We need our own robot vacuum that also mops, with a lidar scanner for finding its way. It's for the flats our retail customers sell into: low sofas, lots of chair legs, door sills. Plan on 60,000 a year. It has to get under furniture with 110 mm of clearance, turn round between chair legs 400 mm apart, and weigh under 3.5 kg with the tank empty so people will carry it upstairs. I want room for 350 ml of dirt and 200 ml of water, 4,000 Pa of suction, 0.25 m/s or better across the floor, and two hours on a charge in the quietest mode. It must get over 18 mm sills, mop fitted or not, and stop at stairs. The scanner's housing will get driven into sofa rails, so let it take 100 N from the front. Owners must be able to clear hair from the main brush and the front castor without tools.

It has to work with the self-emptying dock we already sell. The dock gives 20 V at 1 A through two contacts, 130 mm apart and 62 mm above the floor. Between them it has a suction port 48.5 mm wide and 17.5 mm high, with its lower edge 19 mm up. Don't touch the dock.

We're a plastics moulder with our own toolroom and an assembly hall. Tools with slides are fine, but we have no two-colour presses, and final assembly is by hand with electric screwdrivers, so keep it to six kinds of screw at most. Aim for a factory cost of about €90, including whatever we buy in. Please come back with a layout and tell me honestly where it's tight.

The designer's answer:

## What the flat and the dock demand

With 200 ml of water the robot may weigh 3.35 kg, or 33 N. I assume that carpet, brushes and wet cloth drag with 30% of that, 10 N. On 34 mm wheels each drive then needs 5 N × 0.034 m = 0.17 N m. At the lip of an 18 mm sill the wheel's lever is √(34² − 16²) = 30 mm. With all the weight on two wheels, that is 16.4 N × 0.030 m = 0.49 N m each.

The dock fixes the rear: contacts at z = 62 and a port from z = 19 to 36.5. The dirt must therefore lie low, at the back.

## Layout, and what loses

| Choice | Taken | Alternative | Why it loses |
|---|---|---|---|
| Plan | Round, 345 mm, axle through the centre | Square front | To turn within 400 mm its corners lie at 200 mm, so it is 283 mm wide. Wheel wells (2 × 43) and brush opening (191) already take 277 |
| Water | Tank round the dust box | Flat tank under it | 200 ml over the bin's 229 cm² is 9 mm deep. With two 2 mm walls it lifts the dust floor from 13 to 24 mm, above the port's sill |
| Wheel drive | Brushed motor, three spur stages | Same motor, worm gear | At 40% efficiency: 5 mN m × 58 × 0.4 = 0.12 N m, short of 0.17 |
| Battery | Four 2.6 Ah cells | Three | 28 Wh at an estimated 18 W lasts 1.6 h |

Gearless brushless wheel motors would be quieter, but the €90 aim decides for small brushed motors and shared moulded gears.

The scanner sits 10 mm ahead of centre. Its beam slot runs from z = 78.3 to 87.5, just over the bumper's rim at 77.3, and the cap ends at 96.5.

## Moving, brushing and sucking

Wheels and side brushes share one train: (40/11)² × 48/11 = 57.7. The roller uses the same first stage, then an idler.

| Axis | Needed | Given |
|---|---|---|
| Wheel | 0.17 N m | 5 mN m × 57.7 × 0.7 = 0.20 N m; 0.6 peak under a current limit |
| Roller | 3 N drag × 19.5 mm = 0.059 N m | 10 mN m × 7.9 × 0.8 = 0.063 N m, 1,200 rpm |
| Side brush | 0.4 N × 83 mm = 0.033 N m | 1 mN m × 57.7 × 0.7 = 0.040 N m, 150 rpm |

The drags are assumptions to test. The roller has only 7% in hand: above 3.2 N it needs a stronger motor. Wheel speed is 4,700/57.7 = 81 rpm, or 0.29 m/s.

Each wheel hangs on a swinging arm with 28 mm of drop. A tension spring keeps the tyre down where the floor falls away. The tyre's middle lies 8 mm inboard of the 688 bearing's, and a peg in the cover steadies the gear's far end 13.5 mm away. The bearing sees 16.4 × (1 + 8.1/13.5) = 26 N, little for its size.

At 0.6 N m the last mesh carries 0.6/0.0144 = 42 N. On 4 mm of module 0.6 tooth, with a form factor of 0.3, that is 58 MPa. Acetal yields near 65, so the current limit is essential. The nylon output gear bears the same load, and damp PA6 yields near 45: by this sum it fails in a stall. It needs wider teeth or a glass-filled grade, then a stall test.

The roller's deck floats on a hinge and lifts 7 degrees. A rubber bellows joins its throat to the bin.

## Emptying into a fixed port

The dust box is 132 × 68 mm and 40 mm deep: 359 ml, before the inlet room and the channel to the flap. The emptying flap opens outward, so the dock pulls it open and our own suction shuts it. A seat of 44 × 8.7 mm at 4,000 Pa gives 1.5 N, on top of its spring. That seat is narrower than the dock's port and is where large debris may stick.

Water stands on both sides of the dust box. Above the weld, the side pockets hold 2 × 35 cm² × 2.25 cm = 157 ml and the rear corners about 40 ml. The room under the weld adds more.

## Keeping the nose down

A full tank behind the axle unloads the castor. A steel bar of 90 × 20 × 15 mm, 0.21 kg, lies 137 mm ahead and moves the balance point by 0.21 × 137/3.35 = 8.6 mm. I estimate that 9 mm remain ahead of the axle with the tank brim-full and the mop off. The mass limit leaves room for the bar.

## Knocks

The scanner's guard has three posts beside the beam slot, each with a rib behind it. The rear post is about 2.3 × 5.2 mm at its weakest and, being deepest along the push, takes some two thirds of 100 N. Held at both ends of a 9.2 mm slot it bends with 67 × 4.6 = 308 N mm. Over 10.4 mm³ that is 30 MPa; PC-ABS yields near 50.

The bumper slides 4 mm on two vanes that cut light barriers. A steel leaf returns it.

## Pieces and how we make them

At 60,000 a year nearly every plastic shape earns a mould; the roller's core is sawn from an extruded profile.

| Pieces | Material | Process and what it asks |
|---|---|---|
| Chassis, shell, bumper, hoods, wheel cases, duct | ABS | Injection moulded; draft, slides for side openings |
| Scanner guard | PC-ABS | Moulded; two slides form the slot |
| Bin base, body, cover, lid | PC | Moulded; base and body carry ridges for ultrasonic welding |
| Infrared window | PC | Moulded apart and glued in, as we have no two-colour press |
| Gears | Acetal, PA6 | Moulded; gates off the teeth |
| Motor pinions | Brass | Turned and hobbed |
| Castor fork, stem | PA6, steel | Moulded; cold headed |
| Tyres | TPE, 50 Shore A | Moulded over the ABS hubs |
| Bellows; blades | EPDM | Pressed; die cut |
| Charging strips | Nickel-plated brass | Stamped |
| Counterweight | Mild steel | Sawn, drilled, plated |

The 15 moulded gears are of four kinds; one compound gear serves in nine places. One wheel case fits both sides, because either lug can take the pivot.

We buy the scanner, blower, motors, battery, pump, sensors, filter and glass top.

## Wiring

The main board stands over the battery with sockets round its edge. Leads to the wheel arms and brush deck have slack. Those of the rear cliff sensors run forward over the wheel hoods, the left one through a notch in the wall ahead of the vents. Three leads from the upper shell lie in loops, so they plug in while the shell is held up. Eight spring contacts carry charging current, pump supply and the rear dock receivers' signals between body and bin.

## Building and servicing by hand

1. Build the drives on benches; weld and fit out the bin.
2. Fit castor, floor sensors, wheels and hoods to the chassis.
3. Add brush deck, bellows, side drives, counterweight, fan, duct and board; slide in the bin.
4. Fit scanner and bumper to the upper shell, plug in, and screw it on from below.
5. Add the bumper's lower strip, button and glass.
6. From below fit roller, guard, battery and side brushes.

The roller's guard unclips with a finger and the roller tilts out. The castor's roller snaps out with its axle. Bumper and scanner guard are held from below, so both change without lifting the glass.

## Check against the brief

| Target | Verdict |
|---|---|
| Under 110 mm | Met: 96.5 |
| Turn within 400 mm | Met: 345 body; the bristles reach further and bend |
| Under 3.5 kg empty | To be tested: the mass budget is 3.15 kg; weigh the first build |
| 350 ml dirt | Met: over 359 ml |
| 200 ml water | Met: about 197 ml above the weld, plus the room below |
| 4,000 Pa | Met as the blower's rating; suction at the floor to be tested |
| 0.25 m/s | Met: 0.29 at rated motor speed |
| Two hours | 37.4 Wh/18 W = 2.1 h; to be tested, with little spare |
| 18 mm sills | Dry: to be tested; the bumper's hem is at 21.5, a 40 degree ramp and two skids lift the nose, and peak torque suffices once the output gear is stronger. Grip is the doubt: the lip asks for a friction of 30/16 = 1.9, more than plain rubber gives, so the lugs must hook the edge or be deepened. With the mop on a wet floor: likely missed. With harder tyres and lugs 1.8 mm deep I expect slip above 15 mm, so the lugs are 2.5 mm deep and the TPE is softer, which wears faster. Whether that gains the last 3 mm needs a trial on wet sills before release; if they still slip, would you accept 15 mm with the mop on? |
| Stop at stairs | Forward: to be tested; the front sensors lead the castor by 20 mm and the axle by 145. Stopping takes 57 mm, by the sum for reversing, so the castor may run 37 mm past the edge. The edge is then still 88 mm ahead of the axle, well beyond the balance point, so the robot should not fall; whether it can back off from there is part of the test. If not, it must slow to 0.15 m/s near mapped stairs and on floor it hasn't mapped yet, which stops it in 19 mm. Reversing: to be tested before release. Without rear sensors it could fall on someone, so two in the chassis floor see the edge 86 mm before the wheels reach it. With 0.05 s of delay and braking at 1 m/s² it needs 0.29 × 0.05 + 0.29²/2 = 0.057 m, or 57 mm |
| 100 N on scanner housing | Met for one steady push: 30 MPa against 50. Repeated knocks and the slot's 0.8 mm corners aren't in that sum; work out the peak stress there, and thicken the posts if it exceeds the fatigue strength, which lies well below yield |
| Hair without tools | Met in layout; pull forces to be tested |
| Dock | Fit met: strips 130 apart at z = 62, port 48.6 × 17.5 from z = 19. Emptying through the 8.7 mm high seat to be tested |
| No two-colour press, six screw kinds | Met: the hubs go into the tyre mould as inserts; five kinds |
| 60,000 a year | Processes suit it; line time to be tested |
| €90 | Not costed: it takes quotes for the bought parts and an estimate of moulding and labour before tooling. Shared gears, brushed motors and one wheel case serve it |

Still open: 92 screws are a lot of hand work, to be timed or cut. The scanner guard has no bump switch, so a rail that meets only the guard isn't felt; it needs a switch, or software that stops when the scanner sees no progress. The bellows resists the deck with an estimated 10 N at full lift, which may press the brush hard on thick carpet and overload its motor; the folds must then be thinner.

design.py (build123d, millimetres) builds the pieces and their assembly, and ends with product, the parts list, where each made piece names the folder of its shop programs. Part 1 of 4:

FILE: design.py
"""Robot vacuum and mop with a laser scanner. Forward is +y, the bin is at the rear."""

from math import acos, atan2, copysign, cos, degrees, dist, hypot, pi, radians, sin, sqrt, tan

from build123d import *


# Moulding and fits
DRAFT, SLIGHT, SHUT = 1, 0.6, 3.5  # degrees: usual, on ribs and deep walls, and where steel shuts on steel
WALL, THIN = 2, 1.8
CORNER, ROOT = 1, 0.6  # radii: where two walls meet, and at the foot of a rib or boss
TIGHT, GRIP = 0.08, 0.99  # a hub in a bearing is so much larger; the hole for a knurled pin is this share of it
CRUSH = 0.1  # a bearing flattens each rib of its seat by so much
RIDGE = (0.6, 0.4)  # width and height of the ridge that melts in an ultrasonic weld
BIG, SMALL = 2.9, 2.2  # thread-forming screws
PILOT, CLEAR, BOSS = {BIG: 2.3, SMALL: 1.75}, {BIG: 3.2, SMALL: 2.5}, {BIG: 6.2, SMALL: 5}
SIDES = (1, -1)  # right, left

# Body
BODY_R, HEIGHT = 172.5, 76
BELLY, FLOOR, HEM, SEAM, CEILING, DECK, RIM = 11, 13.5, 21.5, 28.5, 71.1, 73.5, 76.5  # heights
BELLY_R, HEM_R, SEAM_R, RIM_R, PLATE_R = 150, 169.5, 171.5, 169.5, 159
SKIRT_R, SKIRT, SKIRT_RISE = 171.1, 18, ((-70, 18), (-140, 26))  # the hem is lower at the sides, and rises to the rear
SHELL_WALL, NOSE_WALL = 2.4, 2.4
GLASS, GLASS_ROOM = 74, 1.1  # its underside, and the room round what passes through it
NOSE, NOSE_R, LEDGE_R, LEDGE = (0, -6), 164.5, 151, 71.3  # the body behind the bumper
RAMP, SKID_X, SKID_Z = (158.3, 21, 40), (24, 26.4), 4.5  # y, z and slope of the ramp for a 20 mm sill, and the skids beside the caster
STEP_Y, BUMPER_GAP, BUMPER_TRAVEL = -22.3, 4.5, 4
BUMPER_BULGE, BUMPER_FLANGE, BUMPER_TOP = 48, 71.5, 77.3
VENT_Y, VENT_Z, VENT_ROWS, VENT_ROW_PITCH, VENT_BAND = (-124.5, -52), 30.7, 5, 8, 6.4
VENT_COUNT, VENT_PITCH, VENT_BASE, VENT_HIGH = 19, 3.7, 3, 3.2
BUTTON, BUTTON_D, BUTTON_TRAVEL, BUTTON_PLAY = (0, 113), 20, 0.3, 0.5
TOWERS = [(s * x, y) for x, y in ((128, -66), (153.8, 14), (33, 116)) for s in SIDES] + [(96, -42), (-96, 20)]
TOWER_TOP, SPRUE, FLOOR_SPRUE, SPRUE_D = 60, (0, -60), (-41, 26), 7
STRIP_SCREWS = [(168.2 * cos(radians(a)), 168.2 * sin(radians(a))) for a in (16, 36, 58, 90, 122, 144, 164)]
STRIP_BOSS_TOP = 35.5
WINDOW_X, WINDOW_Z = 84, (48, 60)  # infrared window in the bumper
VANE_X, VANE_Y, VANE_Z, STOP_TAB, STOP_REACH = 100, (105, 111), 62, 5, 6  # the bumper's vanes and their stops
LEAF_T, LEAF_W, LEAF_R, LEAF_Y, LEAF_Z, LEAF_HOLES = 0.35, 7, 1.5, 160.5, 40, 6  # bumper spring
LEAF_LEGS, LEAF_BENDS = (11, 35.2, 4), (3, -35)

# Turret and scanner
TURRET, TURRET_R, TURRET_TOP, SLOT_Z, POST_W = (0, 10), 35, 96.5, (78.3, 87.5), 2.6
DISC_D, DISC_T, DRUM_D = 66, 0.5, 57
GUARD_SEAT, SCANNER_SEAT, BELT_Z = CEILING - SHELL_WALL, 58, 64
SCANNER_EARS = [(x, y) for x in (-27, 27) for y in (-32, 32)]
SCANNER_MOTOR, HEAD_PULLEY_R, MOTOR_PULLEY_R, BELT_D = 44, 25, 3.6, 1.5

# Bin
BIN_X, BIN_FRONT, BIN_TOP, BIN_LEAN, KEEL_X, KEEL_FOOT = 111.5, -56, 68.5, 1.6, 56, 166.5
BAY_X, BAY_Y, RAIL_X, RAIL_Z = 112, -54, 106, 21.3
RAIL_END, LEAD_IN, KEEL_R = -116, (2.5, 6), 2.5  # the lead-in is the bevel that finds the bay, across and along
SHELF, DUST_X, DUST_Y = (51, 53), 66, (-136, -68)
PORT_X, PORT_Z = 24.3, (19, 36.5)
FLAP_HINGE, FLAP_T, STUB_D, FLAP_OPEN = (-163, 34.2), 1.6, 2.4, 70
FLAP_SEAT, FLAP_GASKET, FLAP_MOUTH = -161.1, 1.5, (22, 21.3, 30)  # the seat's face, the foam on it, and half width, sill and head of its opening
TROUGH, TROUGH_Z = (30, -145.5, -141), 38  # half width, rear and front of the passage between the tops of the tank's halves
LATCH_X, LATCH_Z, LATCH_R, WING_X, LATCH_TRAVEL = 16.4, (45.5, 66.3), 168.1, 33, 3
LATCH_PLAY, LATCH_BACK, LATCH_FOOT, LATCH_PROUD = 0.1, -157, 41.5, 1.4
BARB_R, BARB_TOP, BARB_L, BARB_RAMP = 166.8, 70.7, 7, 20  # it rises 0.5 clear of the brow
LATCH_SPRINGS, LATCH_SPRING_D, LATCH_WIRE, LATCH_SPRING_L = [(s * 29.5, -160) for s in SIDES], 5, 0.4, 11.5
CONTACT_Z, CONTACT_ANGLE, CONTACT_L, CONTACT_W, CONTACT_T = 62, 22.5, 30, 4, 0.4
CONTACT_TAB, CONTACT_BEND = (1.6, 4), 0.5
INLET_X, INLET_Z, INLET_HINGE = 30, (30.5, 45), (-59.9, 51.2)
INLET_STUB, INLET_NECK = 1.9, 1.6  # the flap's stubs snap through the necks of their slots
OUTLET_X, OUTLET_Z = (-66, -40), (55, 64)
PLUG, PLUG_DEPTH, PLUG_AT = (18, 7), 8, (81, -55, 59.5)  # window and depth of the snap-in connectors, and where those of bin and body meet
LID_HINGE, LID_X, LID_SEAT, LID_UNDER, LID_STUB, LID_STOP = (-143.5, 64.5), 69.8, 66.2, 66.9, 4, 6  # the cover ends LID_STOP behind the hinge
LID_OPEN = round(2 * degrees(atan2(LID_STOP, BIN_TOP - LID_HINGE[1])), 1)
CATCH_L, CATCH_W, CATCH_TAB, LID_GASKET = 9.2, 10, 4.7, 1.1
FILTER, FILTER_Y, TRAY_Z, TRAY_T = (112, 54, 8), -105, 54, 1.6
COVER_SCREWS, REAR_EYES = [(s * x, y) for x, y in ((102, -68), (100, -116)) for s in SIDES], [(s * 41, -154.5) for s in SIDES]  # the rear dock receivers look through the smoked wall
COVER_SEAT = 63.2
FILLER, FILLER_D, PUMP, PUMP_EARS, PUMP_SEAT = (92, -92), 21, (-84, -115), (-24, 24), 58
HOSE_D, NIPPLES, SUCTION, NOZZLE, PIPE_R = 3, (6, 21, 4.5), (-90, -84), (-78, -84), (1.6, 2.9)
MOP_PEGS, MOP_Z, CLOTH_T = [(88, -72), (-88, -72), (0, -110)], 4.2, 5
MAGNET, MAGNET_Z = (5, 2), 12.6
PEG_SOCKET, PEG_SLOT = 8, 0.6  # the outer pegs have so much more room toward the middle one, and away from it

# Gearing
MODULE, SHIFT, BACKLASH = 0.6, 0.35, 0.05
PINION, WHEEL, OUTPUT, SOCKET = 11, 40, 48, 24  # teeth
PINION_W, MOTOR_SHAFT, PIN_D = 3.5, 2, 2
STAGE, LAST_STAGE = MODULE * (PINION + WHEEL) / 2, MODULE * (PINION + OUTPUT) / 2
TRAIN = [(0, 0), (LAST_STAGE, 0), (LAST_STAGE + STAGE, 0), (LAST_STAGE + 2 * STAGE, 0)]  # output, second, first, motor
RATIO = (WHEEL / PINION) ** 2 * OUTPUT / PINION
GEAR_W, FIRST_W, COMPOUND_H = 4, 3, 7.6
LEVELS, CASE_H, BEARING_Z = (2.2, 5.7, 9.2), 13.6, -4.2  # above the gear case's outer face
CASE_R, MOTOR_END_R, MOTOR_HOLES = 17.6, 14, 17
CASE_EARS = [(24, 17.8), (24, -17.8), (-19.4, 0)]
SHAFT_D, SHAFT_FLATS, SHAFT_END, GATE_ROOM = 8, 6, -12.3, 0.6  # the gate's stub stands on the shaft's end
SOCKET_FLOOR = SHAFT_END - GATE_ROOM
MOTORS = {"Wheel": (24.4, 30.8, 6.3), "Brush": (24.4, 18.4, CASE_H - 0.1), "Roller": (27.7, 38, 6.3)}  # can, length, shaft

# Drive wheels
TRACK, WHEEL_R, WHEEL_W, HUB_R, LUGS = 235, 34, 18, 30, 24
CASE_X, PIVOT, ARM_DROP = 127.3, (62, 19), 25
LUG = (PIVOT[0], WHEEL_R - PIVOT[1])
ARM_LUGS, LUG_Z, LUG_PIN = [(LUG[0], s * LUG[1]) for s in SIDES], (-11.3, 5.7), 3
HOOD = [(104.6, -39), (147.8, -39), (147.8, 48), (145.6, 64.5), (141, 69), (85, 69), (85, 28.6), (104.6, 28.6)]
HOOD_SEAT, HOOD_EAR_TOP, HOOD_TOP, HOOD_EARS = 20.6, 23.6, 58.3, [(125, -42.5), (151.3, -12), (90, 72.5)]
SPRING_X, SPRING_POST, SPRING_D, SPRING_WIRE = 137.5, (-14, 67), 6.5, 0.9
SPRING_SLOT, REST_RIB = (-1, 56), (-3, -1.4)  # along y; the spring clears the slot's rear end at full drop
DROP_SWITCH, SWITCH_EAR, SWITCH_LEAF = (120, 42), (0, -7.5), (7.3, -10.3)  # the leaf's tip; the arm meets it at 18 degrees and trips it at 20
CAP_X = [(112.9, 115.2), (143.2, 145.7)]  # the hood's caps over the pivot pin

# Brush deck and roller
ROLLER, ROLLER_R, CORE_L, CHAMBER_R, CHAMBER_X, DECK_RIM = (-16, 19.5), 19.5, 146, 21, 78.9, 9
DECK_PIVOT, DECK_ARM_X, DECK_SINK, DECK_LIFT, CLAMP_SCREW = (30, 21), 62, 1.5, 7, (68, 36.5)
ROLLER_CASE_X, ROLLER_CASE_H, ROLLER_MOTOR, IDLER_ANGLE = 82, 10.1, (27, 27), 80
ROLLER_MOUNTS, ROLLER_EARS = [(-8, 31.5), (32, 7.5)], [(-13.8, 10), (15.5, -6.5), (13.8, 39.6)]
ROLLER_RATIO = WHEEL / PINION * SOCKET / PINION
HOOK_X, WIRE_X, WIRE_Y, WIRE_Z, WIRE_D, WIRE_BEND, WIRE_TOP = 52, 26, (-35, 3), 2.3, 1.2, 1.3, 8.5
GUARD_Z, MOUTH_Y, LIP_T, HOOK_W, HOOK_TAPER = 4.4, (-33, 1), 1, 8.4, 3
FOLDS_IN = [(39.7, 1.35), (42.6, 1.35), (43.6, 4.7), (44.6, 4.7), (45.6, 0), (48.6, 0), (51.6, 4.7)]  # the bellows' inside: cuff, crest, root and neck
FOLDS_OUT = [(39.7, 2.35), (42, 2.35), (43, 5.6), (45.3, 5.6), (46.3, 0.9), (48.1, 0.9), (51.2, 5.7)]  # its outside

# Side brushes, caster, fan, battery, board and sensors
SIDE_BRUSH, SIDE_ANGLE, SIDE_Z, SIDE_MOUNTS, TUFT_R = (99, 93), 143, 23.2, [(-21.2, 0), (65.9, 0)], 83
FELT_Z = SIDE_Z - 6.2
CASTER, CASTER_R, TRAIL, CASTER_ROOF, CASTER_TOP = (0, 131), 10, 6.5, 28, 38
AXLE_L, AXLE_NECK = 22, 1.66  # the roller's axle snaps through the necks of its slots
FINGER_Y, FINGER_TOP, FINGER_SLIT = (0.9, 2.5), 16, 1  # the sprung front side of each neck, measured from the axle
WEIGHT, WEIGHT_AT, WEIGHT_Z, WEIGHT_SCREWS = (90, 20, 15), (0, 137), 41.5, [(s * 15, 0) for s in SIDES]  # it balances the water
FAN, FAN_Z, FAN_EARS, DUCT_EARS = (-52, 63), (37, 50), [(-8, 33), (25, 19), (-2, -33)], [(-22, 0), (22, 0)]
FAN_MOUTH, FAN_SKIN = ((-31.6, -11.6), -30), 1.3  # it blows rearward
DUCT_Z, DUCT_END, DUCT_FOOT = (52.5, 65.5), BAY_Y + 3.6, (-154.5, -44)
EXHAUST_X, EXHAUST_Z = (-148, -117), (29, DUCT_Z[1])  # the window to the room behind the left vents
# Insides of the duct's two channels, anticlockwise
SUCTION_RUN = [(OUTLET_X[0], -60), (OUTLET_X[1], -60), (OUTLET_X[1], FAN[1]), (-61, FAN[1]), (-61, 14), (OUTLET_X[0], 0)]
EXHAUST_RUN = [(EXHAUST_X[0], -60), (EXHAUST_X[1], -60), (EXHAUST_X[1], DUCT_END + THIN), (OUTLET_X[0] - THIN, DUCT_END + THIN), (OUTLET_X[0] - THIN, 0.3), (-62.8, 14.3),
               (-62.8, 29.9), (-82.6, 29.9), (-82.6, 13), (-102.2, -3), (-102.2, -41.4), (EXHAUST_X[0], -41.4)]
PACK, PACK_AT, DOOR_SEAT, WELL_TOP, DOOR_SCREWS = (70, 74, 19), (18, 66.5), 15.4, 35.5, [(60.5, 88), (-24.5, 45)]
BOARD = [(14, 15), (32, 15), (32, 34), (82, 34), (82, 106), (24, 106), (24, 124), (-16, 124), (-16, 70), (14, 70)]
BOARD_Z, BOARD_T, BOARD_SCREWS = 44, 1.6, [(24, 40), (76, 40), (46, 100), (-10, 100)]
SOCKETS = {  # on the main board: x, y, turn
    "left wheel": (1, 74.5, 0), "fan": (-11.5, 87, 90), "left brush": (-12, 112, 90), "sensors": (12, 120, 0), "cliffs": (32, 102, 0),
    "scanner": (19, 62, 90), "speaker": (-12, 75, 90), "roller": (36, 38.5, 0), "bin": (62, 38, 0),
    "right wheel": (78, 54, 90), "switch": (76.3, 68, 90), "battery": (76.3, 85, 90), "right brush": (78, 98, 90),
}
RADIO, ANTENNA, PACK_PLUG, BOARD_REST = (61, 93), (0, 133.5), (36, 85), (69, 80)
KEY_TOP = BOARD_Z + BOARD_T + 5
CLIFFS = [(s * x, y) for x, y in ((126, 75), (34, 145), (122, -86)) for s in SIDES]  # the front pair leads the caster by 20; the last pair guards the wheels in reverse
CLIFF_SEAT, CLIFF_TOP = 19, 28
SPEAKER, ROCKER, ROCKER_Z = (-54, 66), (73, 60), 16.5
RECEIVER, WALL_EYE, BARRIERS = (0, 143), (148.5, 33), [(s * VANE_X, VANE_Y[0] - 16) for s in SIDES]
EYE_SEAT, EYE_DROP, SENSOR_EAR = 65, 7.1, (8, 1.6)  # every sensor has an ear of this width and thickness

SIDEWAYS, REARWARD = Plane.YZ, Plane.XZ  # sketch planes whose heights run along +x and -y


# Sketches and features that the pieces share
def rect(x0, x1, y0, y1, r=0):
    with BuildSketch() as s:
        with Locations(((x0 + x1) / 2, (y0 + y1) / 2)):
            Rectangle(abs(x1 - x0), abs(y1 - y0))
        if r:
            fillet(s.vertices(), r)
    return s.sketch


def oblong(w, h, at=(0, 0), r=0):
    return rect(at[0] - w / 2, at[0] + w / 2, at[1] - h / 2, at[1] + h / 2, r)


def discs(d, *points):
    with BuildSketch() as s:
        with Locations(*(points or [(0, 0)])):
            Circle(d / 2)
    return s.sketch


def poly(*points, r=0):
    clockwise = sum(a[0] * b[1] - a[1] * b[0] for a, b in zip(points, points[1:] + points[:1])) < 0
    with BuildSketch() as s:
        Polygon(*(points[::-1] if clockwise else points), align=None)
        if r:
            fillet(s.vertices(), r)
    return s.sketch


def polar(r, angle, centre=(0, 0)):
    return centre[0] + r * cos(radians(angle)), centre[1] + r * sin(radians(angle))


def heading(a, b):
    return degrees(atan2(b[1] - a[1], b[0] - a[0]))


def shifted(points, by):
    return [(x + by[0], y + by[1]) for x, y in points]


def mirrored(points):
    return [(s * x, y) for s in SIDES for x, y in points]


def hull(*circles):
    """The outline of a band round circles (centre, radius), given anticlockwise."""
    pairs = list(zip(circles, circles[1:] + circles[:1]))
    normals = [heading(a, b) - degrees(acos((ra - rb) / dist(a, b))) for (a, ra), (b, rb) in pairs]
    with BuildSketch() as s:
        with BuildLine():
            for ((a, ra), (b, rb)), before, after in zip(pairs, normals[-1:] + normals, normals):
                ThreePointArc(polar(ra, before, a), polar(ra, before + (after - before) % 360 / 2, a), polar(ra, after, a))
                Line(polar(ra, after, a), polar(rb, after, b))
        make_face()
    return s.sketch


def bar(a, b, width):
    """A rib or arm from a to b."""
    return Pos(*a) * Rot(0, 0, heading(a, b)) * rect(0, dist(a, b), -width / 2, width / 2)


def ear(at, way, width, reach):
    """A round end at a screw, tied to what lies that way."""
    return Pos(*at) * Rot(0, 0, way) * (discs(width) + rect(0, reach, -width / 2, width / 2))


def inset(points, by):
    """An anticlockwise polygon's corners, with each side moved inward."""
    corners = []
    for a, b, c in zip(points[-1:] + points, points, points[1:] + points[:1]):
        turn = (heading(b, c) - heading(a, b) + 180) % 360 - 180
        corners.append(polar(by / cos(radians(turn / 2)), heading(a, b) + 90 + turn / 2, b))
    return corners


def block(outlines, z0, z1, draft=DRAFT, on=Plane.XY):
    """Outlines extruded from height z0 to z1, narrowing on the way by the draft."""
    faces = [f for outline in (outlines if isinstance(outlines, list) else [outlines]) for f in outline.faces()]
    solids = [extrude(f, abs(z1 - z0), dir=(0, 0, 1), mode=Mode.PRIVATE).solid() for f in faces]
    if draft:
        solids = [s.draft([f for f in s.faces() if abs(f.normal_at().Z) < 0.5], Plane.XY, draft) for s in solids]
    solids = [on.offset(z0).location * (s if z1 > z0 else s.mirror(Plane.XY)) for s in solids]
    return solids if len(solids) > 1 else solids[0]


def pad(*sizes, **words):
    add(block(*sizes, **words))


def pocket(*sizes, **words):
    add(block(*sizes, **words), mode=Mode.SUBTRACT)


def turned(*profile, at=(0, 0)):
    """A profile of (radius, height) revolved about the upright through at; a third size rounds that corner."""
    section = poly(*[corner[:2] for corner in profile]).face()
    for *corner, r in [corner for corner in profile if len(corner) == 3]:
        section = section.fillet_2d(r, section.vertices().sort_by_distance((*corner, 0))[:1])
    return Pos(*at) * Rot(0, 0, -100) * revolve(Plane.XZ * section, Axis.Z, mode=Mode.PRIVATE).solid()


def cut(*tools):
    add(list(tools), mode=Mode.SUBTRACT)


def creases(solid):
    """The edges at which two faces meet at more than 30 degrees, the longest first."""
    normals = {}
    for face in solid.faces():
        for edge in face.edges():
            normals.setdefault(edge, []).append(face.normal_at(edge @ 0.5))
    return sorted((edge for edge, pair in normals.items() if len(pair) == 2 and pair[0].get_angle(pair[1]) > 30), key=lambda edge: -edge.length)


def level(edge, z):
    return all(abs((edge @ t).Z - z) < 0.01 for t in (0, 0.5, 1))


def rounded(shape, mouth, r=CORNER):
    """A room or a cup with all its edges rounded, but for those at the height of its mouth."""
    return Part() + [solid.fillet(r, [e for e in creases(solid) if not level(e, mouth)]) for solid in shape.solids()]


def rounded_at(shape, z, r=CORNER):
    """Only the edges at one height are rounded."""
    return Part() + [solid.fillet(r, [e for e in creases(solid) if level(e, z)]) for solid in shape.solids()]


def footed(shape, z, r=CORNER):
    """A wall or boss that stands on a floor at height z, with a radius round its foot."""
    floor = block(discs(4 * BODY_R), z, z + copysign(1, z - shape.center().Z), 0)
    both = (floor + shape).solid()
    return Part() + (both.fillet(r, [e for e in creases(both) if level(e, z) and e not in floor.edges()]) - floor)


def bosses(points, root, tip, screw, depth=None, on=Plane.XY):
    """Screw bosses with their pilot holes and a lead-in."""
    way = 1 if tip > root else -1
    pad(discs(BOSS[screw] + 0.02 * abs(tip - root), *points), root, tip, SLIGHT, on)
    pilots(points, tip, tip - way * (depth or abs(tip - root)), screw, on)


def pilots(points, mouth, end, screw, on=Plane.XY):
    r, way, taper = PILOT[screw] / 2, 1 if end > mouth else -1, 0.005 * abs(end - mouth)
    hole = turned((0, mouth), (r + 0.3, mouth), (r + taper, mouth + 0.3 * way), (r - taper, end), (0, end))
    cut(*[on.location * Pos(*p) * hole for p in points])


def holes(d, points, z0, z1, on=Plane.XY):
    pocket(discs(d, *points), z0, z1, 0, on)


def weld_ridge(outline, z):
    """An energy director along outline(grow), drawn as it is moulded, before it melts."""
    w, h = RIDGE
    pad(outline(w / 2) - outline(-w / 2), z, z + h, 22)


def sensor_seat(at, way, root, tip, depth=None):
    """A boss between two cheeks, which keep the sensor's ear pointing that way."""
    half = SENSOR_EAR[0] / 2 + 0.05
    bosses([at], root, tip, SMALL, depth)
    pad([Pos(*at) * Rot(0, 0, way) * rect(-3, 3, s * (half - 0.08), s * (half + 1.3)) for s in SIDES], root, tip + (1.4 if tip > root else -1.4), 0.5)


def snap_slot(at, seat, neck, mouth, way):
    """Section of a slot that a pin snaps into; its mouth lies so far from the seat's centre, upward (way 1) or downward."""
    half = [(neck / 2, 0), (neck / 2, seat / 2), (seat / 2, seat / 2 + 0.6), (seat / 2 + 0.02, mouth)]
    return discs(seat, at) + poly(*[(at[0] + s * u, at[1] + way * v) for s in SIDES for u, v in half[::s]])


def crush_ribs(bearing_d, seat, lead_in, crush=CRUSH):
    """Eight round ribs in a bearing's seat, from its shoulder up to their lead-in."""
    way = 1 if lead_in > seat else -1
    rib = turned((0, seat), (0.62, seat), (0.58, lead_in), (0.2, lead_in + way), (0, lead_in + way))
    add([Pos(*polar(bearing_d / 2 - crush + 0.6, 45 * k + 15)) * rib for k in range(8)])


def shell_r(z):
    """Outer radius of the leaning side wall."""
    return SEAM_R + (RIM_R - SEAM_R) * (z - SEAM) / (RIM - SEAM)


def cone(r0, z0, r1, z1, at=(0, 0)):
    return turned((0, z0), (r0, z0), (r1, z1), (0, z1), at=at)


def wall_cone(inside, z0, z1):
    return cone(shell_r(z0) - inside, z0, shell_r(z1) - inside, z1)


def bent_strip(start, legs, bends, radius, t):
    """Section of a strip that leaves start along +x: straight legs with bends between them, left positive."""
    at, way, lower, upper = start, 0, [], []
    edge = lambda p, a, side: polar(side * t / 2, a + 90, p)
    for leg, bend in zip(legs, (*bends, 0)):
        end = polar(leg, way, at)
        for side, edges in ((-1, lower), (1, upper)):
            if leg:
                edges.append(Edge.make_line(edge(at, way, side), edge(end, way, side)))
        at = end
        if bend:
            angle, r = bend if isinstance(bend, tuple) else (bend, radius)
            hand = 1 if angle > 0 else -1
            centre = polar(r + t / 2, way + 90 * hand, at)
            for side, edges in ((-1, lower), (1, upper)):
                edges.append(Edge.make_three_point_arc(*[polar(r + t / 2 - hand * side * t / 2, way - 90 * hand + angle * k / 2, centre) for k in range(3)]))
            way += angle
            at = polar(r + t / 2, way - 90 * hand, centre)
    ends = [Edge.make_line(edge(start, 0, -1), edge(start, 0, 1)), Edge.make_line(edge(at, way, -1), edge(at, way, 1))]
    face = Face(Wire.combine(lower + upper + ends)[0])
    return face if face.normal_at().Z > 0 else -face


# Body
def door_outline(grow=0):
    w, h = PACK[0] + 7 + 2 * grow, PACK[1] + 6 + 2 * grow
    return oblong(w, h, PACK_AT, 3 + grow) + [oblong(13 + 2 * grow, 11 + 2 * grow, (x + (-1.5 if x > 0 else 1.5), y), 2 + grow) for x, y in DOOR_SCREWS]


def side_frame(side):
    return Pos(side * SIDE_BRUSH[0], SIDE_BRUSH[1], SIDE_Z) * Rot(0, 0, 90 + side * (SIDE_ANGLE - 90))


def hood_outline(side, by=0, r=0):
    return poly(*[(side * x, y) for x, y in inset(HOOD, by)], r=r)


def hood_ears(side, width, reach):
    """Three ears, each tied to the nearest wall of the wheel hood."""
    return [ear((side * x, y), way, width, reach) for (x, y), way in zip(HOOD_EARS, (90, 90 + side * 90, -90))]


def arm_stop_y():
    """The front edge of the wheel opening, on which the dropped gear case lands."""
    motor = (TRAIN[3][0], WHEEL_R)
    y, z = polar(dist(PIVOT, motor), heading(PIVOT, motor) + ARM_DROP, PIVOT)
    return y + sqrt(MOTOR_END_R**2 - (z - FLOOR) ** 2)


def wheel_opening(side):
    front = arm_stop_y()
    return poly(*[(side * x, y) for x, y in ((106.8, -36.8), (145.6, -36.8), (145.6, 46), (143.6, front), (126.9, front), (126.9, 36), (106.8, 36))])


def deck_opening():
    return poly((-88, -46), (88, -46), (88, -32), (98, -32), (98, 12), (-93, 12), (-93, -28), (-88, -28))


def exhaust_window(grow=0):
    return rect(EXHAUST_X[0] - grow, EXHAUST_X[1] + grow, EXHAUST_Z[0] - grow, EXHAUST_Z[1] + grow, 1 + grow)


def bay_windows():
    """Bellows, air outlet to the fan, connector and the tab of the lid's catch."""
    low = LID_SEAT - CATCH_L
    return [rect(-INLET_X - 5.6, INLET_X + 5.6, INLET_Z[0] - 5.6, INLET_Z[1] + 5.6, 6.5), rect(*OUTLET_X, *OUTLET_Z, 2), oblong(*PLUG, PLUG_AT[::2]), oblong(CATCH_W + 4, 6.5, (0, low), 1)]


def over_skirt(by):
    """What lies above the slope on which the hem rises."""
    (y0, z0), (y1, z1) = SKIRT_RISE
    return block(poly((y1, z1 + by), (3 * y0 - 2 * y1, 3 * z0 - 2 * z1 + by), (3 * y0 - 2 * y1, 40), (y1, 40)), -180, 180, 0, SIDEWAYS)


def over_ramp(by):
    """What lies above the slope that lifts the nose onto a sill."""
    y, z, slope = RAMP
    at = lambda height: (y + (height - z - by) / tan(radians(slope)), height)
    return block(poly((-180, 0), at(0), at(60), (-180, 60)), -180, 180, 0, SIDEWAYS)


def make_chassis():
    """The tub that carries every module."""
    pin_y, pin_z = PIVOT
    side_mounts = [tuple((side_frame(s) * Pos(*p)).position)[:2] for s in SIDES for p in SIDE_MOUNTS]
    tall_posts = [(p, FLOOR, FAN_Z[0]) for p in shifted(FAN_EARS, FAN)] + [(BOARD_SCREWS[1], FLOOR, BOARD_Z), (DUCT_FOOT, 16.2, DUCT_Z[0])]
    with BuildPart() as p:
        rear = turned((0, BELLY), (BELLY_R, BELLY), (HEM_R, HEM), (SEAM_R, SEAM), (0, SEAM))
        front = turned((0, BELLY), (155, BELLY), (163.2, 17), (NOSE_R, SEAM), (0, SEAM), at=NOSE)
        rear += turned((0, BELLY + 0.5), (BELLY_R, BELLY + 0.5), (SKIRT_R, SKIRT), (SEAM_R, SEAM), (0, SEAM)) & over_skirt(0)
        add(rear & block(rect(-180, 180, -180, STEP_Y), SEAM, 0))
        add(front & over_ramp(0) & block(rect(-180, 180, STEP_Y - WALL - 0.4, 180), SEAM, 0))
        rear = turned((0, FLOOR), (149.4, FLOOR), (167.6, 23, WALL), (SEAM_R - SHELL_WALL, SEAM), (0, SEAM))
        front = turned((0, FLOOR), (154.3, FLOOR), (161.2, 18.2, WALL), (NOSE_R - WALL, SEAM), (0, SEAM), at=NOSE)
        rear += turned((0, FLOOR + 0.5), (149.4, FLOOR + 0.5), (SKIRT_R - SHELL_WALL, SKIRT + 2, WALL), (SEAM_R - SHELL_WALL, SEAM), (0, SEAM)) & over_skirt(2.4)
        cut(rear & block(rect(-180, 180, -180, STEP_Y - WALL), SEAM, 0))
        cut(front & over_ramp(2.8) & block(rect(-180, 180, STEP_Y - 0.4, 180), SEAM, 0))
        cut(rear & front & block(rect(-180, 180, -40, 0), SEAM, 0))
        inside = turned((0, 12), (150, 12), (168.5, 22.2), (170.3, SEAM), (shell_r(SEAM) - 2.6, SEAM), (shell_r(CEILING) - 2.6, CEILING), (0, CEILING))
        room = rear + inside
        # Floor ribs
        ribs = [((-84, 17), (-67, 17)), ((-58, 17), (58, 17)), ((67, 17), (104, 17)), ((-30, 17), (-30, 112)), ((-76, 17), (-76, 84)), ((-76, 84), (-30, 102)), ((-30, 111), (-52, 140)), ((30, 111), (52, 140))]
        pad([bar(a, b, 1.5) for a, b in ribs], FLOOR, FLOOR + 2.5, 0)
        webs = [((s * 113, y), (s * 175, y)) for s in SIDES for y in (-78, -98)] + [((113, -56), (175, -56))]
        add([web & rear for web in block([bar(a, b, 1.7) for a, b in webs], FLOOR, SEAM - 3, SLIGHT)])
        holes(SPRUE_D, [FLOOR_SPRUE], BELLY, FLOOR)  # where the sprue is drilled out
        # Bin bay with its rails
        add(footed(block(rect(-BAY_X - 2.8, BAY_X + 2.8, -180, BAY_Y + 2.8), 12, CEILING - 0.2, SLIGHT), FLOOR) & inside)
        pocket(rect(-BAY_X - 0.55, BAY_X + 0.55, -190, BAY_Y + 0.55, CORNER + 0.5), CEILING, RAIL_Z, SLIGHT)
        pocket(rect(-BAY_X - 0.1, BAY_X + 0.1, -190, BAY_Y + 0.1), BELLY, RAIL_Z - WALL, SLIGHT)
        pocket(rect(-RAIL_X, RAIL_X, -190, BAY_Y) + rect(-BAY_X, BAY_X, -190, RAIL_END), RAIL_Z - WALL, RAIL_Z, 0)
        pocket(poly((RAIL_END, RAIL_Z - 1.2), (RAIL_END + 3.5, RAIL_Z), (RAIL_END, RAIL_Z)), -BAY_X, BAY_X, 0, SIDEWAYS)
        pocket(bay_windows(), -BAY_Y + 1, -BAY_Y - 4, 0, REARWARD)
        # On the left the bay's front wall runs on to the shell, and shuts off the room behind the vents
        add(footed(block(rect(-180, -BAY_X - 1.5, BAY_Y, BAY_Y + 2.8), 12, CEILING - 0.2, SLIGHT), FLOOR) & room)
        pocket([exhaust_window(), rect(-155.5, -152.5, 65.5, CEILING)], -BAY_Y + 1, -BAY_Y - 4, 0, REARWARD)  # the notch is for a cliff sensor's lead
        # Wheel wells
        nose = turned((0, 12), (154.6, 12), (162.2, 17.6), (163, SEAM), (0, SEAM), at=NOSE)
        for s in SIDES:
            add(footed(block(hood_outline(s, -0.2), FLOOR, HOOD_SEAT), FLOOR) & nose)
            cut(rounded(block(hood_outline(s, THIN), HOOD_SEAT, FLOOR), HOOD_SEAT) & cone(156.2, FLOOR, 166, HOOD_SEAT, NOSE))
            pad([rect(s * (CASE_X + z), s * (CASE_X + z + way * 1.8), pin_y - 4.5, 68) for z, way in ((LUG_Z[0] - 0.1, -1), (LUG_Z[1] + 0.1, 1))], FLOOR, HOOD_SEAT, SLIGHT)
            pocket(hull(((pin_y, pin_z), 1.55), ((pin_y, pin_z + 3), 1.65)), s * 84, s * 146.4, 0, SIDEWAYS)
            pocket(wheel_opening(s), BELLY, HOOD_SEAT, 0)
        pad(hood_ears(1, BOSS[BIG], 4.2) + hood_ears(-1, BOSS[BIG], 4.2), FLOOR, HOOD_SEAT, SLIGHT)
        pilots(mirrored(HOOD_EARS), HOOD_SEAT, HOOD_SEAT - 8.2, BIG)
        # Brush deck: opening, pivot saddles and rests
        pocket(deck_opening(), BELLY, FLOOR, 0)
        y, z = DECK_PIVOT
        pad([rect(s * (DECK_ARM_X + 1.7), s * (DECK_ARM_X + 3.9), y - 5, y + 5) for s in SIDES], FLOOR, z + 2.1, SLIGHT)
        cut(*[block(hull(((y, z), 2.08), ((y, z + 4), 2.2)), s * DECK_ARM_X, s * (DECK_ARM_X + 5), 0, SIDEWAYS) for s in SIDES])
        pad([oblong(7, 1.8, (s * DECK_ARM_X, y - 16)) for s in SIDES], FLOOR, z - 4 - 16.9 * tan(radians(DECK_SINK)), SLIGHT)
        bosses(mirrored([CLAMP_SCREW]), FLOOR, z + 2.1, BIG)
        # Battery well, open from below
        add(footed(block(door_outline(WALL + 0.2), FLOOR, DOOR_SEAT + WALL), FLOOR))
        add(footed(block(oblong(PACK[0] + 6.2, PACK[1] + 6.2, PACK_AT, 4), DOOR_SEAT, WELL_TOP), DOOR_SEAT + WALL))
        pocket(door_outline(0.2), BELLY, DOOR_SEAT)
        cut(rounded(block(oblong(PACK[0] + 2, PACK[1] + 2, PACK_AT, 2), DOOR_SEAT, WELL_TOP - WALL), DOOR_SEAT, ROOT))
        pad(oblong(PLUG[0] + 6.6, PLUG[1] + 6.2, PACK_PLUG), WELL_TOP, WELL_TOP + WALL)
        pocket(oblong(PLUG[0] + 3, PLUG[1] + 2.6, PACK_PLUG), WELL_TOP - WALL, WELL_TOP)
        pocket(oblong(*PLUG, PACK_PLUG), WELL_TOP, WELL_TOP + WALL, 0)
        pad(discs(BOSS[BIG], *DOOR_SCREWS), DOOR_SEAT + WALL, DOOR_SEAT + 9.5, SLIGHT)
        pilots(DOOR_SCREWS, DOOR_SEAT, DOOR_SEAT + 9.5, BIG)
        # Caster well, and skids that carry the ramp on down to the caster
        well = turned((0, 12), (23.2, 12), (22.9, CASTER_ROOF + WALL), (4.6, CASTER_ROOF + WALL, CORNER), (4.4, CASTER_TOP), (0, CASTER_TOP), at=CASTER)
        add(footed(well, FLOOR) & (nose + cone(160, SEAM, 160, 50, NOSE) + cone(170, 17.6, 170, 50)) & over_ramp(0.6))
        cut(turned((0, 0), (21.4, 0), (20.9, CASTER_ROOF, CORNER), (2.5, CASTER_ROOF), (2.07, CASTER_ROOF + 0.5), (2.07, CASTER_TOP), (0, CASTER_TOP), at=CASTER))
        bosses(shifted(WEIGHT_SCREWS, WEIGHT_AT), CASTER_ROOF + WALL, WEIGHT_Z, BIG, 9)
        skids = block([rect(s * SKID_X[0], s * SKID_X[1], 104, 150) for s in SIDES], BELLY + 0.5, SKID_Z, SLIGHT)
        add([skid & over_ramp(0) & block(poly((106, BELLY + 1), (122, 4), (160, 4), (160, BELLY + 1)), -30, 30, 0, SIDEWAYS) for skid in skids])
        # Side drives
        add([footed(cup, FLOOR) for cup in block(discs(23.2, *mirrored([SIDE_BRUSH])), FLOOR, FELT_Z + 3.3)])
        pocket(discs(19.8, *mirrored([SIDE_BRUSH])), FELT_Z + 3.3, FELT_Z, 0)
        pocket(discs(19.4, *mirrored([SIDE_BRUSH])), BELLY, FELT_Z - WALL)
        holes(12, mirrored([SIDE_BRUSH]), BELLY, FELT_Z)
        bosses(side_mounts, FLOOR, SIDE_Z, BIG, 9)
        # Posts for fan, board and duct, cored from below
        for at, foot, top in tall_posts:
            bosses([at], foot, top, BIG, 9)
            pocket(discs(3.6, at), BELLY, top - 10.5, SLIGHT)
        bosses([BOARD_SCREWS[k] for k in (0, 2, 3)], WELL_TOP, BOARD_Z, BIG)
        pad(oblong(8, 2, BOARD_REST), FLOOR, BOARD_Z, SLIGHT)
        # Screw towers for the upper shell
        for at in TOWERS:
            tower = cone(5.1, 12.6, 4.6, TOWER_TOP, at)
            add(footed(tower, FLOOR) if hypot(*at) < BELLY_R else tower)
        cut(*[cone(3.6, BELLY, 3.1, TOWER_TOP - WALL, at) for at in TOWERS])
        holes(CLEAR[BIG], TOWERS, TOWER_TOP - WALL, TOWER_TOP)
        # Pockets for cliff sensors, rocker switch and speaker
        add([seat & nose & over_ramp(0.6) & inside for seat in block([oblong(15.4, 8.6, at) for at in CLIFFS], FLOOR - 0.5, CLIFF_SEAT, SLIGHT)])
        pocket([oblong(11.36, 5.36, at) for at in CLIFFS], BELLY, CLIFF_SEAT, SLIGHT)
        add(footed(block(oblong(20, 26, ROCKER, 2), FLOOR, ROCKER_Z + THIN), FLOOR))
        pocket(oblong(16, 22, ROCKER), BELLY, ROCKER_Z)
        pocket(oblong(12.7 - TIGHT, 19 - TIGHT, ROCKER), ROCKER_Z, ROCKER_Z + THIN, 0)
        pad(discs(31.4, SPEAKER), FLOOR, FLOOR + 3, 0)
        pocket(discs(28.1, SPEAKER), FLOOR + 3, FLOOR, 0)
        holes(3.2, [SPEAKER] + [polar(4.8 * ring, a, SPEAKER) for ring in (1, 2) for a in range(0, 360, 60 // ring)], BELLY, FLOOR)
    return p.part


def vent_triangles(side):
    """(outline, y, open) for each triangle of one vent field, as seen along x."""
    for row in range(VENT_ROWS):
        for k in range(VENT_COUNT):
            y, z = VENT_Y[0] + 2.6 + k * VENT_PITCH, VENT_Z + row * VENT_ROW_PITCH + VENT_BAND / 2
            way = 1 if (row + k + (side < 0)) % 2 == 0 else -1
            corners = (y - VENT_BASE / 2, z - way * VENT_HIGH / 2), (y + VENT_BASE / 2, z - way * VENT_HIGH / 2), (y, z + way * VENT_HIGH / 2)
            yield poly(*corners), y, way > 0 if side > 0 else k >= (6 if row in (0, VENT_ROWS - 1) else 2)


def vane_slots():
    """They guide the bumper's vanes, and are open to the front, so that it slides on and off under the glass."""
    slots = lambda half, start: [rect(s * VANE_X - half, s * VANE_X + half, start, 135) for s in SIDES]
    return block(slots(1.3, VANE_Y[0] - BUMPER_TRAVEL), LEDGE, LEDGE - THIN, SLIGHT) + block(slots(1.85, VANE_Y[1] + STOP_TAB + 1.5), LEDGE, VANE_Z - 0.5, SHUT)


def vane_stop_frame(side):
    """A stop's screw; its tab lies along x from there."""
    return Pos(side * (VANE_X - STOP_REACH), VANE_Y[1] + STOP_TAB / 2, EYE_SEAT) * Rot(0, 0, 90 - 90 * side)


def sensor_windows():
    """Dock receiver in front, wall sensor on the right."""
    return rect(-17, 17, WINDOW_Z[0] + 2, WINDOW_Z[1] - 2, 2), oblong(10, 5, (WALL_EYE[1], EYE_SEAT - EYE_DROP), 1.5)


def tongues(grow):
    """Where the deck is sunk for the bumper's tongues."""
    return [rect(s * (VANE_X - 8.5 - grow), s * (VANE_X + 8.5 + grow), VANE_Y[0] - 11.5 - grow, 124) for s in SIDES]


def nose_room():
    r, top = NOSE_R - NOSE_WALL, LEDGE - THIN
    return turned((0, SEAM), (r, SEAM), (r - 0.72, top, CORNER), (0, top), at=NOSE)


def bin_opening():
    x, top = BAY_X - 0.1, BIN_TOP + 0.4
    return block(poly((-x, SEAM), (x, SEAM), (x - BIN_LEAN, top), (BIN_LEAN - x, top)), 115, 180, 0, REARWARD)


def make_upper_shell():
    """Deck, rear wall with the vents, and the front wall behind the bumper."""
    low = LEDGE - THIN
    with BuildPart() as p:
        rear = turned((0, SEAM), (SEAM_R, SEAM), (shell_r(RIM - 0.3), RIM - 0.3), (RIM_R - 0.3, RIM), (167.7, RIM), (166.2, 74.8), (164.5, DECK), (0, DECK))
        add(rear & block(rect(-180, 180, -180, STEP_Y + 0.3), SEAM, RIM, SLIGHT))
        add(cone(NOSE_R, SEAM, NOSE_R - 0.75, LEDGE, NOSE) & block(rect(-180, 180, STEP_Y - 1, 180), SEAM, RIM, 0))
        pad(discs(2 * LEDGE_R), LEDGE, DECK, 0)
        pocket(tongues(0), DECK, LEDGE, 0)
        cut(wall_cone(SHELL_WALL, SEAM, CEILING) & block(rect(-180, 180, -180, STEP_Y + 0.3 - WALL), SEAM, RIM, SLIGHT))
        cut(nose_room() & block(rect(-180, 180, -30, 180), SEAM, RIM, 0))
        pocket(discs(2 * (LEDGE_R - WALL)) - tongues(THIN), low, CEILING, 0)
        # Opening for the bin; the brow above it catches the latch
        cut(bin_opening())
        # Ribs that guide the bin and stiffen the deck
        ribs = [((s * x, -58), (s * x, y)) for s in SIDES for x, y in ((74, -138), (25, -138))] + [((-104, -47), (104, -47)), ((-96, 78), (96, 78))] + [((s * 78, -47), (s * 78, 78)) for s in SIDES] + [((s * 42, 78), (s * 42, 140)) for s in SIDES]
        pad([bar(a, b, 1.3) for a, b in ribs], CEILING, BIN_TOP + 0.5, 0)
        # The turret guard comes through from below, over the scanner's posts
        pocket(Pos(*TURRET) * (discs(2 * TURRET_R + 2.8) + turret_keys(0.3)), DECK, CEILING)
        bosses(shifted(SCANNER_EARS, TURRET), CEILING, SCANNER_SEAT, SMALL, 7)
        holes(SPRUE_D, [SPRUE], CEILING, DECK)  # where the sprue is drilled out
        # Button cup and guide
        add(turned((0, 62), (3.7, 62), (3.8, 68), (14.8, 68), (14.9, CEILING), (0, CEILING), at=BUTTON))
        cut(turned((0, 62), (2.15, 62), (2.25, 69.8), (12.9, 69.8), (13, DECK), (0, DECK), at=BUTTON))
        # Slots for the bumper's vanes, and bosses for their stops
        cut(*vane_slots())
        bosses([tuple(vane_stop_frame(s).position)[:2] for s in SIDES], low, EYE_SEAT, SMALL, 5.2)
        # Bosses for the chassis screws and the sensors
        bosses([t for t in TOWERS if hypot(*t) < LEDGE_R], CEILING, TOWER_TOP, BIG, 11.5)
        bosses([t for t in TOWERS if hypot(*t) > LEDGE_R], low, TOWER_TOP, BIG, 9.5)
        for at in (RECEIVER, *BARRIERS):
            sensor_seat(at, 90, CEILING, EYE_SEAT, 6.5)
        sensor_seat(WALL_EYE, 0, LEDGE - 0.5, EYE_SEAT, 5.4)
        # Seat of the bumper spring, and the sensors' windows
        spots = [(s * LEAF_HOLES, LEAF_Z) for s in SIDES]
        pad(discs(5.4, *spots), -157.5, -LEAF_Y, on=REARWARD)
        pilots(spots, -LEAF_Y, -154.6, SMALL, REARWARD)
        pocket(sensor_windows()[0], -160, -153, 0, REARWARD)
        pocket(sensor_windows()[1], 155, 163, 0, SIDEWAYS)
        # Vent fields: sunk bands, with open and blind triangles
        bands = [turned((shell_r(z) - 0.7, z), (175, z - 0.3), (175, z + VENT_BAND + 0.3), (shell_r(z + VENT_BAND) - 0.25, z + VENT_BAND)) for z in (VENT_Z + k * VENT_ROW_PITCH for k in range(VENT_ROWS))]
        cut(*[band & block(rect(s * 113, s * 180, *VENT_Y), SEAM, RIM, 0) for band in bands for s in SIDES])
        for s in SIDES:
            field = list(vent_triangles(s))
            through = [Solid.extrude(SIDEWAYS.offset(s * (sqrt(166**2 - y * y) - 1.5)) * t.face(), (s * 14, 0, 0)) for t, y, is_open in field if is_open]
            blind = Compound(block([t for t, _, is_open in field if not is_open], s * 110, s * 175, 0, SIDEWAYS)) - wall_cone(1.2, SEAM, CEILING)
            cut(*through, *blind.solids())
    return p.part


def turret_keys(grow=0):
    """Two lugs on the turret's ring."""
    return [oblong(4.4 + 2 * grow, 5 + 2 * grow, (s * (TURRET_R + 0.4), 0), 1.5 + grow) for s in SIDES]


def make_top_plate():
    with BuildPart() as p:
        pad(discs(2 * PLATE_R), GLASS, HEIGHT, 0)
        fillet(p.edges().sort_by(Axis.Z)[-1], 0.6)
        holes(2 * (TURRET_R + 1.1 + GLASS_ROOM), [TURRET], GLASS, HEIGHT)
        pocket([Pos(*TURRET) * key for key in turret_keys(GLASS_ROOM)], GLASS, HEIGHT, 0)
        holes(BUTTON_D + 2 * GLASS_ROOM, [BUTTON], GLASS, HEIGHT)
    return p.part


def bumper_room(inside=0, z0=SEAM, z1=BUMPER_FLANGE):
    """The cone of the bumper's inner face."""
    r = lambda z: 170 - inside - 1.6 * (z - SEAM) / (BUMPER_FLANGE - SEAM)
    return cone(r(z0), z0, r(z1), z1)


def bumper_skin():
    return turned((0, SEAM), (171.8, SEAM), (BODY_R, BUMPER_BULGE), (170.4, BUMPER_TOP - 0.3), (170.1, BUMPER_TOP), (168.6, BUMPER_TOP), (166.6, 74.8), (164.5, DECK - 0.2), (0, DECK - 0.2))


def front_half(z0, z1):
    return block(rect(-180, 180, STEP_Y + BUMPER_GAP, 180), z0, z1, 0)


def strip_ears(width):
    return [ear(at, heading((0, 0), at), width, 2.6) for at in STRIP_SCREWS]

def make_bumper():
    """Its flanks have 3 of room: a knock there swings it about the far vane, and drives the near one into its barrier."""
    with BuildPart() as p:
        add(bumper_skin() & front_half(SEAM, BUMPER_TOP))
        cut(bumper_room())
        # The flange slides under the top plate; two tongues carry the vanes
        pocket(discs(312) - [rect(s * (VANE_X - 8), s * (VANE_X + 8), VANE_Y[0] - 7, 140) for s in SIDES], BUMPER_FLANGE, DECK, 0)
        pad([rect(s * VANE_X - 1, s * VANE_X + 1, *VANE_Y) for s in SIDES], BUMPER_FLANGE, VANE_Z, SLIGHT)
        pad(strip_ears(5), STRIP_BOSS_TOP, SEAM, SLIGHT)
        pilots(STRIP_SCREWS, SEAM, STRIP_BOSS_TOP, SMALL)
        pocket(rect(-WINDOW_X, WINDOW_X, *WINDOW_Z, 5), -180, -135, 0, REARWARD)
        pocket(sensor_windows()[1], 160, 175, 0, SIDEWAYS)
    return p.part


def make_bumper_window():
    """Dark, but clear to infrared."""
    with BuildPart() as p:
        add(bumper_skin() & block(rect(-WINDOW_X + 0.1, WINDOW_X - 0.1, WINDOW_Z[0] + 0.1, WINDOW_Z[1] - 0.1, 4.9), -143, -180, SLIGHT, REARWARD))
        add(bumper_room() & block(rect(-WINDOW_X - 2.5, WINDOW_X + 2.5, WINDOW_Z[0] - 2.5, WINDOW_Z[1] + 2.5, 7), -180, -135, 0, REARWARD))
        cut(bumper_room(1.1))
    return p.part


def head_notches():
    """The strip's screw heads are sunk, so that a sill passes under them."""
    return block([hull((at, 2.3), (polar(163, heading((0, 0), at)), 2.3)) for at in STRIP_SCREWS], HEM, HEM + WALL, SLIGHT)


def make_bumper_strip():
    with BuildPart() as p:
        add(cone(SKIRT_R + 0.2, HEM, 171.8, SEAM) & front_half(HEM, SEAM))
        cut(rounded(cone(169.5, HEM + THIN, 170, SEAM), SEAM))
        holes(335, [(0, -BUMPER_TRAVEL)], HEM, SEAM)
        add([b & cone(170.5, HEM, 171.3, SEAM) for b in block(strip_ears(5.2), HEM, SEAM, SLIGHT)])
        pocket(discs(CLEAR[SMALL] + 0.1, *STRIP_SCREWS), HEM, SEAM, SLIGHT)
        cut(*head_notches())
    return p.part


def make_vane_stop():
    """Screwed under the deck, its tab shuts a vane's slot."""
    with BuildPart() as p:
        pad(ear((0, 0), 0, STOP_TAB + 0.1, STOP_REACH + 1.15), 0, -WALL, 0)
        pad(oblong(2.3, STOP_TAB + 0.1, (STOP_REACH, 0)), 0, LEDGE - 0.3 - EYE_SEAT, SLIGHT)
        holes(CLEAR[SMALL], [(0, 0)], 0, -WALL)
    return p.part


def make_bumper_spring():
    """A leaf with two arms; it lies along x and presses toward +z."""
    with BuildPart() as p:
        pad(bent_strip((0, LEAF_T / 2), LEAF_LEGS, LEAF_BENDS, LEAF_R, LEAF_T), -LEAF_W / 2, LEAF_W / 2, 0, REARWARD)
        mirror(about=Plane.YZ)
        holes(CLEAR[SMALL], [(s * LEAF_HOLES, 0) for s in SIDES], 0, LEAF_T)
    return p.part


def turret_room():
    return turned((0, GUARD_SEAT), (TURRET_R - 1.6, GUARD_SEAT), (TURRET_R - 1.9, TURRET_TOP - 2.3, CORNER), (0, TURRET_TOP - 2.3))


def make_turret_guard():
    r, (low, high) = TURRET_R, SLOT_Z
    front_post = r * sin(radians(30)) - 0.4
    with BuildPart() as p:
        pad(discs(79) + oblong(64, 74, r=5), GUARD_SEAT, CEILING, 0)
        add(turned((0, GUARD_SEAT), (r + 1.15, GUARD_SEAT), (r + 1.05, HEIGHT + 0.3), (r + 0.2, low), (r - 0.1, TURRET_TOP - 1.2), (r - 1.3, TURRET_TOP), (0, TURRET_TOP)))
        pad(turret_keys(), GUARD_SEAT, low)
        cut(turret_room())
        pocket(discs(DISC_D + 0.2), TURRET_TOP, TURRET_TOP - DISC_T, 0)
        # The slot for the beam leaves three posts
        pocket([rect(s * POST_W / 2, s * 45, low, high, 0.8) for s in SIDES], 45, 20, 0, REARWARD)
        pocket(rect(front_post + POST_W / 2, 45, low, high, 0.8), -45, 45, 0, SIDEWAYS)
        cut(*[block(rect(-25, front_post - POST_W / 2, low, high, 0.8), s * 10, s * 45, 0, SIDEWAYS) for s in SIDES])
        # Ribs behind the posts take a knock against furniture
        ribs = [bar((0, 0.8 - r), (0, 5.2 - r), POST_W)] + [bar((s * 30, front_post), (s * 24.8, front_post), POST_W) for s in SIDES]
        add([rib & cone(r - 1, GUARD_SEAT, r - 1.4, TURRET_TOP) for rib in block(ribs, TURRET_TOP - 2, CEILING, 0.5)])
        # Sleeves over the shell's posts; the scanner's screws clamp them
        pad(discs(8.4, *SCANNER_EARS), GUARD_SEAT, SCANNER_SEAT, SLIGHT)
        pocket(discs(5.6, *SCANNER_EARS), CEILING, SCANNER_SEAT, SLIGHT)
    return p.part


def make_cap_disc():
    with BuildPart() as p:
        pad(discs(DISC_D), 0, DISC_T, 0)
    return p.part


def make_button():
    """It rests on the key, clear of the glass; its skirt lands in the cup before a hard press harms the board."""
    r, flange = BUTTON_D / 2, GLASS - BUTTON_PLAY
    with BuildPart() as p:
        add(turned((0, KEY_TOP), (1.8, KEY_TOP), (2.05, 74.6), (r - 1.6, 74.6), (r - 1.5, 70.7), (r - 0.05, 70.7), (r, flange - 1.4), (r + 2.5, flange - 1.4), (r + 2.5, flange), (r, flange),
                   (r - 0.05, HEIGHT + 0.1), (r - 0.5, HEIGHT + 0.5), (0, HEIGHT + 0.5)))
    return p.part


def make_battery_door():
    with BuildPart() as p:
        pad(door_outline(), BELLY, DOOR_SEAT)
        pocket(oblong(PACK[0] + 3.6, PACK[1] + 2.6, PACK_AT, 1.5), DOOR_SEAT, BELLY + THIN)
        pad([oblong(PACK[0] + 4, 1.2, (PACK_AT[0], PACK_AT[1] + y)) for y in (-24, 24)], BELLY + THIN, WELL_TOP - WALL - PACK[2] - 0.6, 0)
        pocket([oblong(7.6, 7.4, at, 1.5) for at in DOOR_SCREWS], BELLY, DOOR_SEAT - THIN, 0)
        holes(CLEAR[BIG], DOOR_SCREWS, BELLY, DOOR_SEAT)
    return p.part


def make_counterweight():
    """Flat bar in the nose, which keeps the caster down when the tank is full."""
    with BuildPart() as p:
        pad(oblong(*WEIGHT[:2]), 0, WEIGHT[2], 0)
        holes(CLEAR[BIG], WEIGHT_SCREWS, 0, WEIGHT[2])
    return p.part


# Gears
def gear(teeth, shift):
    """Involute outline with a tooth on +x."""
    pitch = MODULE * teeth / 2
    base, root, tip = pitch * cos(radians(20)), pitch - MODULE * (1.25 - shift), pitch + MODULE * (1 + shift)
    involute = lambda a: tan(a) - a
    thickness = MODULE * (pi / 2 + 2 * shift * tan(radians(20))) - BACKLASH
    half = lambda r: degrees(thickness / (2 * pitch) + involute(radians(20)) - involute(acos(min(base / r, 1))))
    foot = max(base, root)
    edges = []
    for k in range(teeth):
        a, following = 360 * k / teeth, 360 * (k + 1) / teeth
        for s in (-1, 1):
            edges.append(Edge.make_three_point_arc(*[polar(r, a + s * half(r)) for r in (foot, (foot + tip) / 2, tip)]))
            if foot > root + 0.01:
                edges.append(Edge.make_line(polar(root, a + s * half(foot)), polar(foot, a + s * half(foot))))
        edges.append(Edge.make_line(polar(tip, a - half(tip)), polar(tip, a + half(tip))))
        edges.append(Edge.make_line(polar(root, a + half(foot)), polar(root, following - half(foot))))
    face = Face(Wire.combine(edges)[0])
    return face if face.normal_at().Z > 0 else -face


def meshing(centres, pairs):
    """The angle of each gear of a train, the first at 0; pairs are the teeth that meet."""
    angles = [0]
    for a, b, (teeth_a, teeth_b) in zip(centres, centres[1:], pairs):
        way = heading(a, b)
        angles.append(way + 180 + 180 / teeth_b - (angles[-1] - way) * teeth_a / teeth_b)
    return angles


def double_d(d, flats):
    return discs(d) & oblong(2 * d, flats)


def make_pinion():
    with BuildPart() as p:
        pad(gear(PINION, SHIFT), 0, PINION_W, 0)
        cut(turned((0, 0), (MOTOR_SHAFT / 2 + 0.3, 0), (MOTOR_SHAFT / 2, 0.3), (MOTOR_SHAFT / 2, PINION_W), (0, PINION_W)))
    return p.part


def make_compound_gear():
    with BuildPart() as p:
        pad(gear(WHEEL, -SHIFT), 0, FIRST_W, 0)
        pocket(discs(19) - discs(9.5), FIRST_W, THIN, 0)
        pad(gear(PINION, SHIFT), FIRST_W, COMPOUND_H, 0)
        holes(PIN_D + 0.1, [(0, 0)], 0, COMPOUND_H)
    return p.part


def make_output_gear():
    """With its shaft: a seat for a 688 bearing and two flats for the wheel or brush."""
    low, r = LEVELS[2], (SHAFT_D + TIGHT) / 2
    with BuildPart() as p:
        pad(gear(OUTPUT, -SHIFT), low, low + GEAR_W, 0)
        pocket(discs(23.5) - discs(9), low + GEAR_W, low + 2, 0)
        add(turned((0, BEARING_Z), (r - 0.3, BEARING_Z), (r, BEARING_Z + 0.3), (r, BEARING_Z + 5), (4.7, BEARING_Z + 5), (4.8, low), (0, low)))
        pad(double_d(SHAFT_D - 0.5, SHAFT_FLATS), BEARING_Z, SHAFT_END, SLIGHT)
        cut(cone(1.9, BEARING_Z + 1, 2.1, low + GEAR_W))
        pilots([(0, 0)], SHAFT_END, BEARING_Z + 1, BIG)
    return p.part


def make_idler_gear():
    with BuildPart() as p:
        pad(gear(WHEEL, -SHIFT), 0, GEAR_W, 0)
        pocket(discs(19) - discs(6), GEAR_W, WALL, 0)
        holes(PIN_D + 0.1, [(0, 0)], 0, GEAR_W)
    return p.part


def make_socket_gear():
    """Its hub lies in a 6800 bearing and takes the roller's square end; the socket is flared, so that the roller tilts out."""
    low, r = LEVELS[1], (10 + TIGHT) / 2
    with BuildPart() as p:
        pad(gear(SOCKET, SHIFT), low, low + GEAR_W, 0)
        add(turned((0, BEARING_Z), (r - 0.3, BEARING_Z), (r, BEARING_Z + 0.3), (r, BEARING_Z + 5), (5.7, BEARING_Z + 5), (5.8, low), (0, low)))
        pocket(oblong(6.1, 6.1), BEARING_Z, BEARING_Z + 5.7, 5)
        pocket(oblong(5, 5), BEARING_Z, low - 0.5, SLIGHT)
        cut(cone(2.07, low - 0.5, 2.1, low + GEAR_W))
    return p.part


# Gear cases. Their outer face lies on z = 0 and the output on the z axis.
def case_outline(grow=0):
    return hull((TRAIN[0], CASE_R + grow), (TRAIN[3], MOTOR_END_R + grow))


def roller_train():
    """Socket gear, idler, compound gear, motor."""
    idler = polar(MODULE * (SOCKET + WHEEL) / 2, IDLER_ANGLE)
    spread = degrees(acos(dist(idler, ROLLER_MOTOR) / 2 / STAGE))
    return [(0, 0), idler, polar(STAGE, heading(idler, ROLLER_MOTOR) - spread, idler), ROLLER_MOTOR]


def roller_outline(grow=0):
    out, idler, first, motor = roller_train()
    return hull((out, 12.2 + grow), (first, 15.2 + grow), (motor, MOTOR_END_R + grow), (idler, 15.2 + grow))


def motor_screws(motor, gear_centre):
    return [polar(MOTOR_HOLES / 2, heading(motor, gear_centre) + s * 90, motor) for s in SIDES]


def case_ears(points, centre, width):
    return [ear(at, heading(at, centre(at)), width, 3.2) for at in points]


def along_train(at):
    return min(max(at[0], 0), TRAIN[3][0]), 0
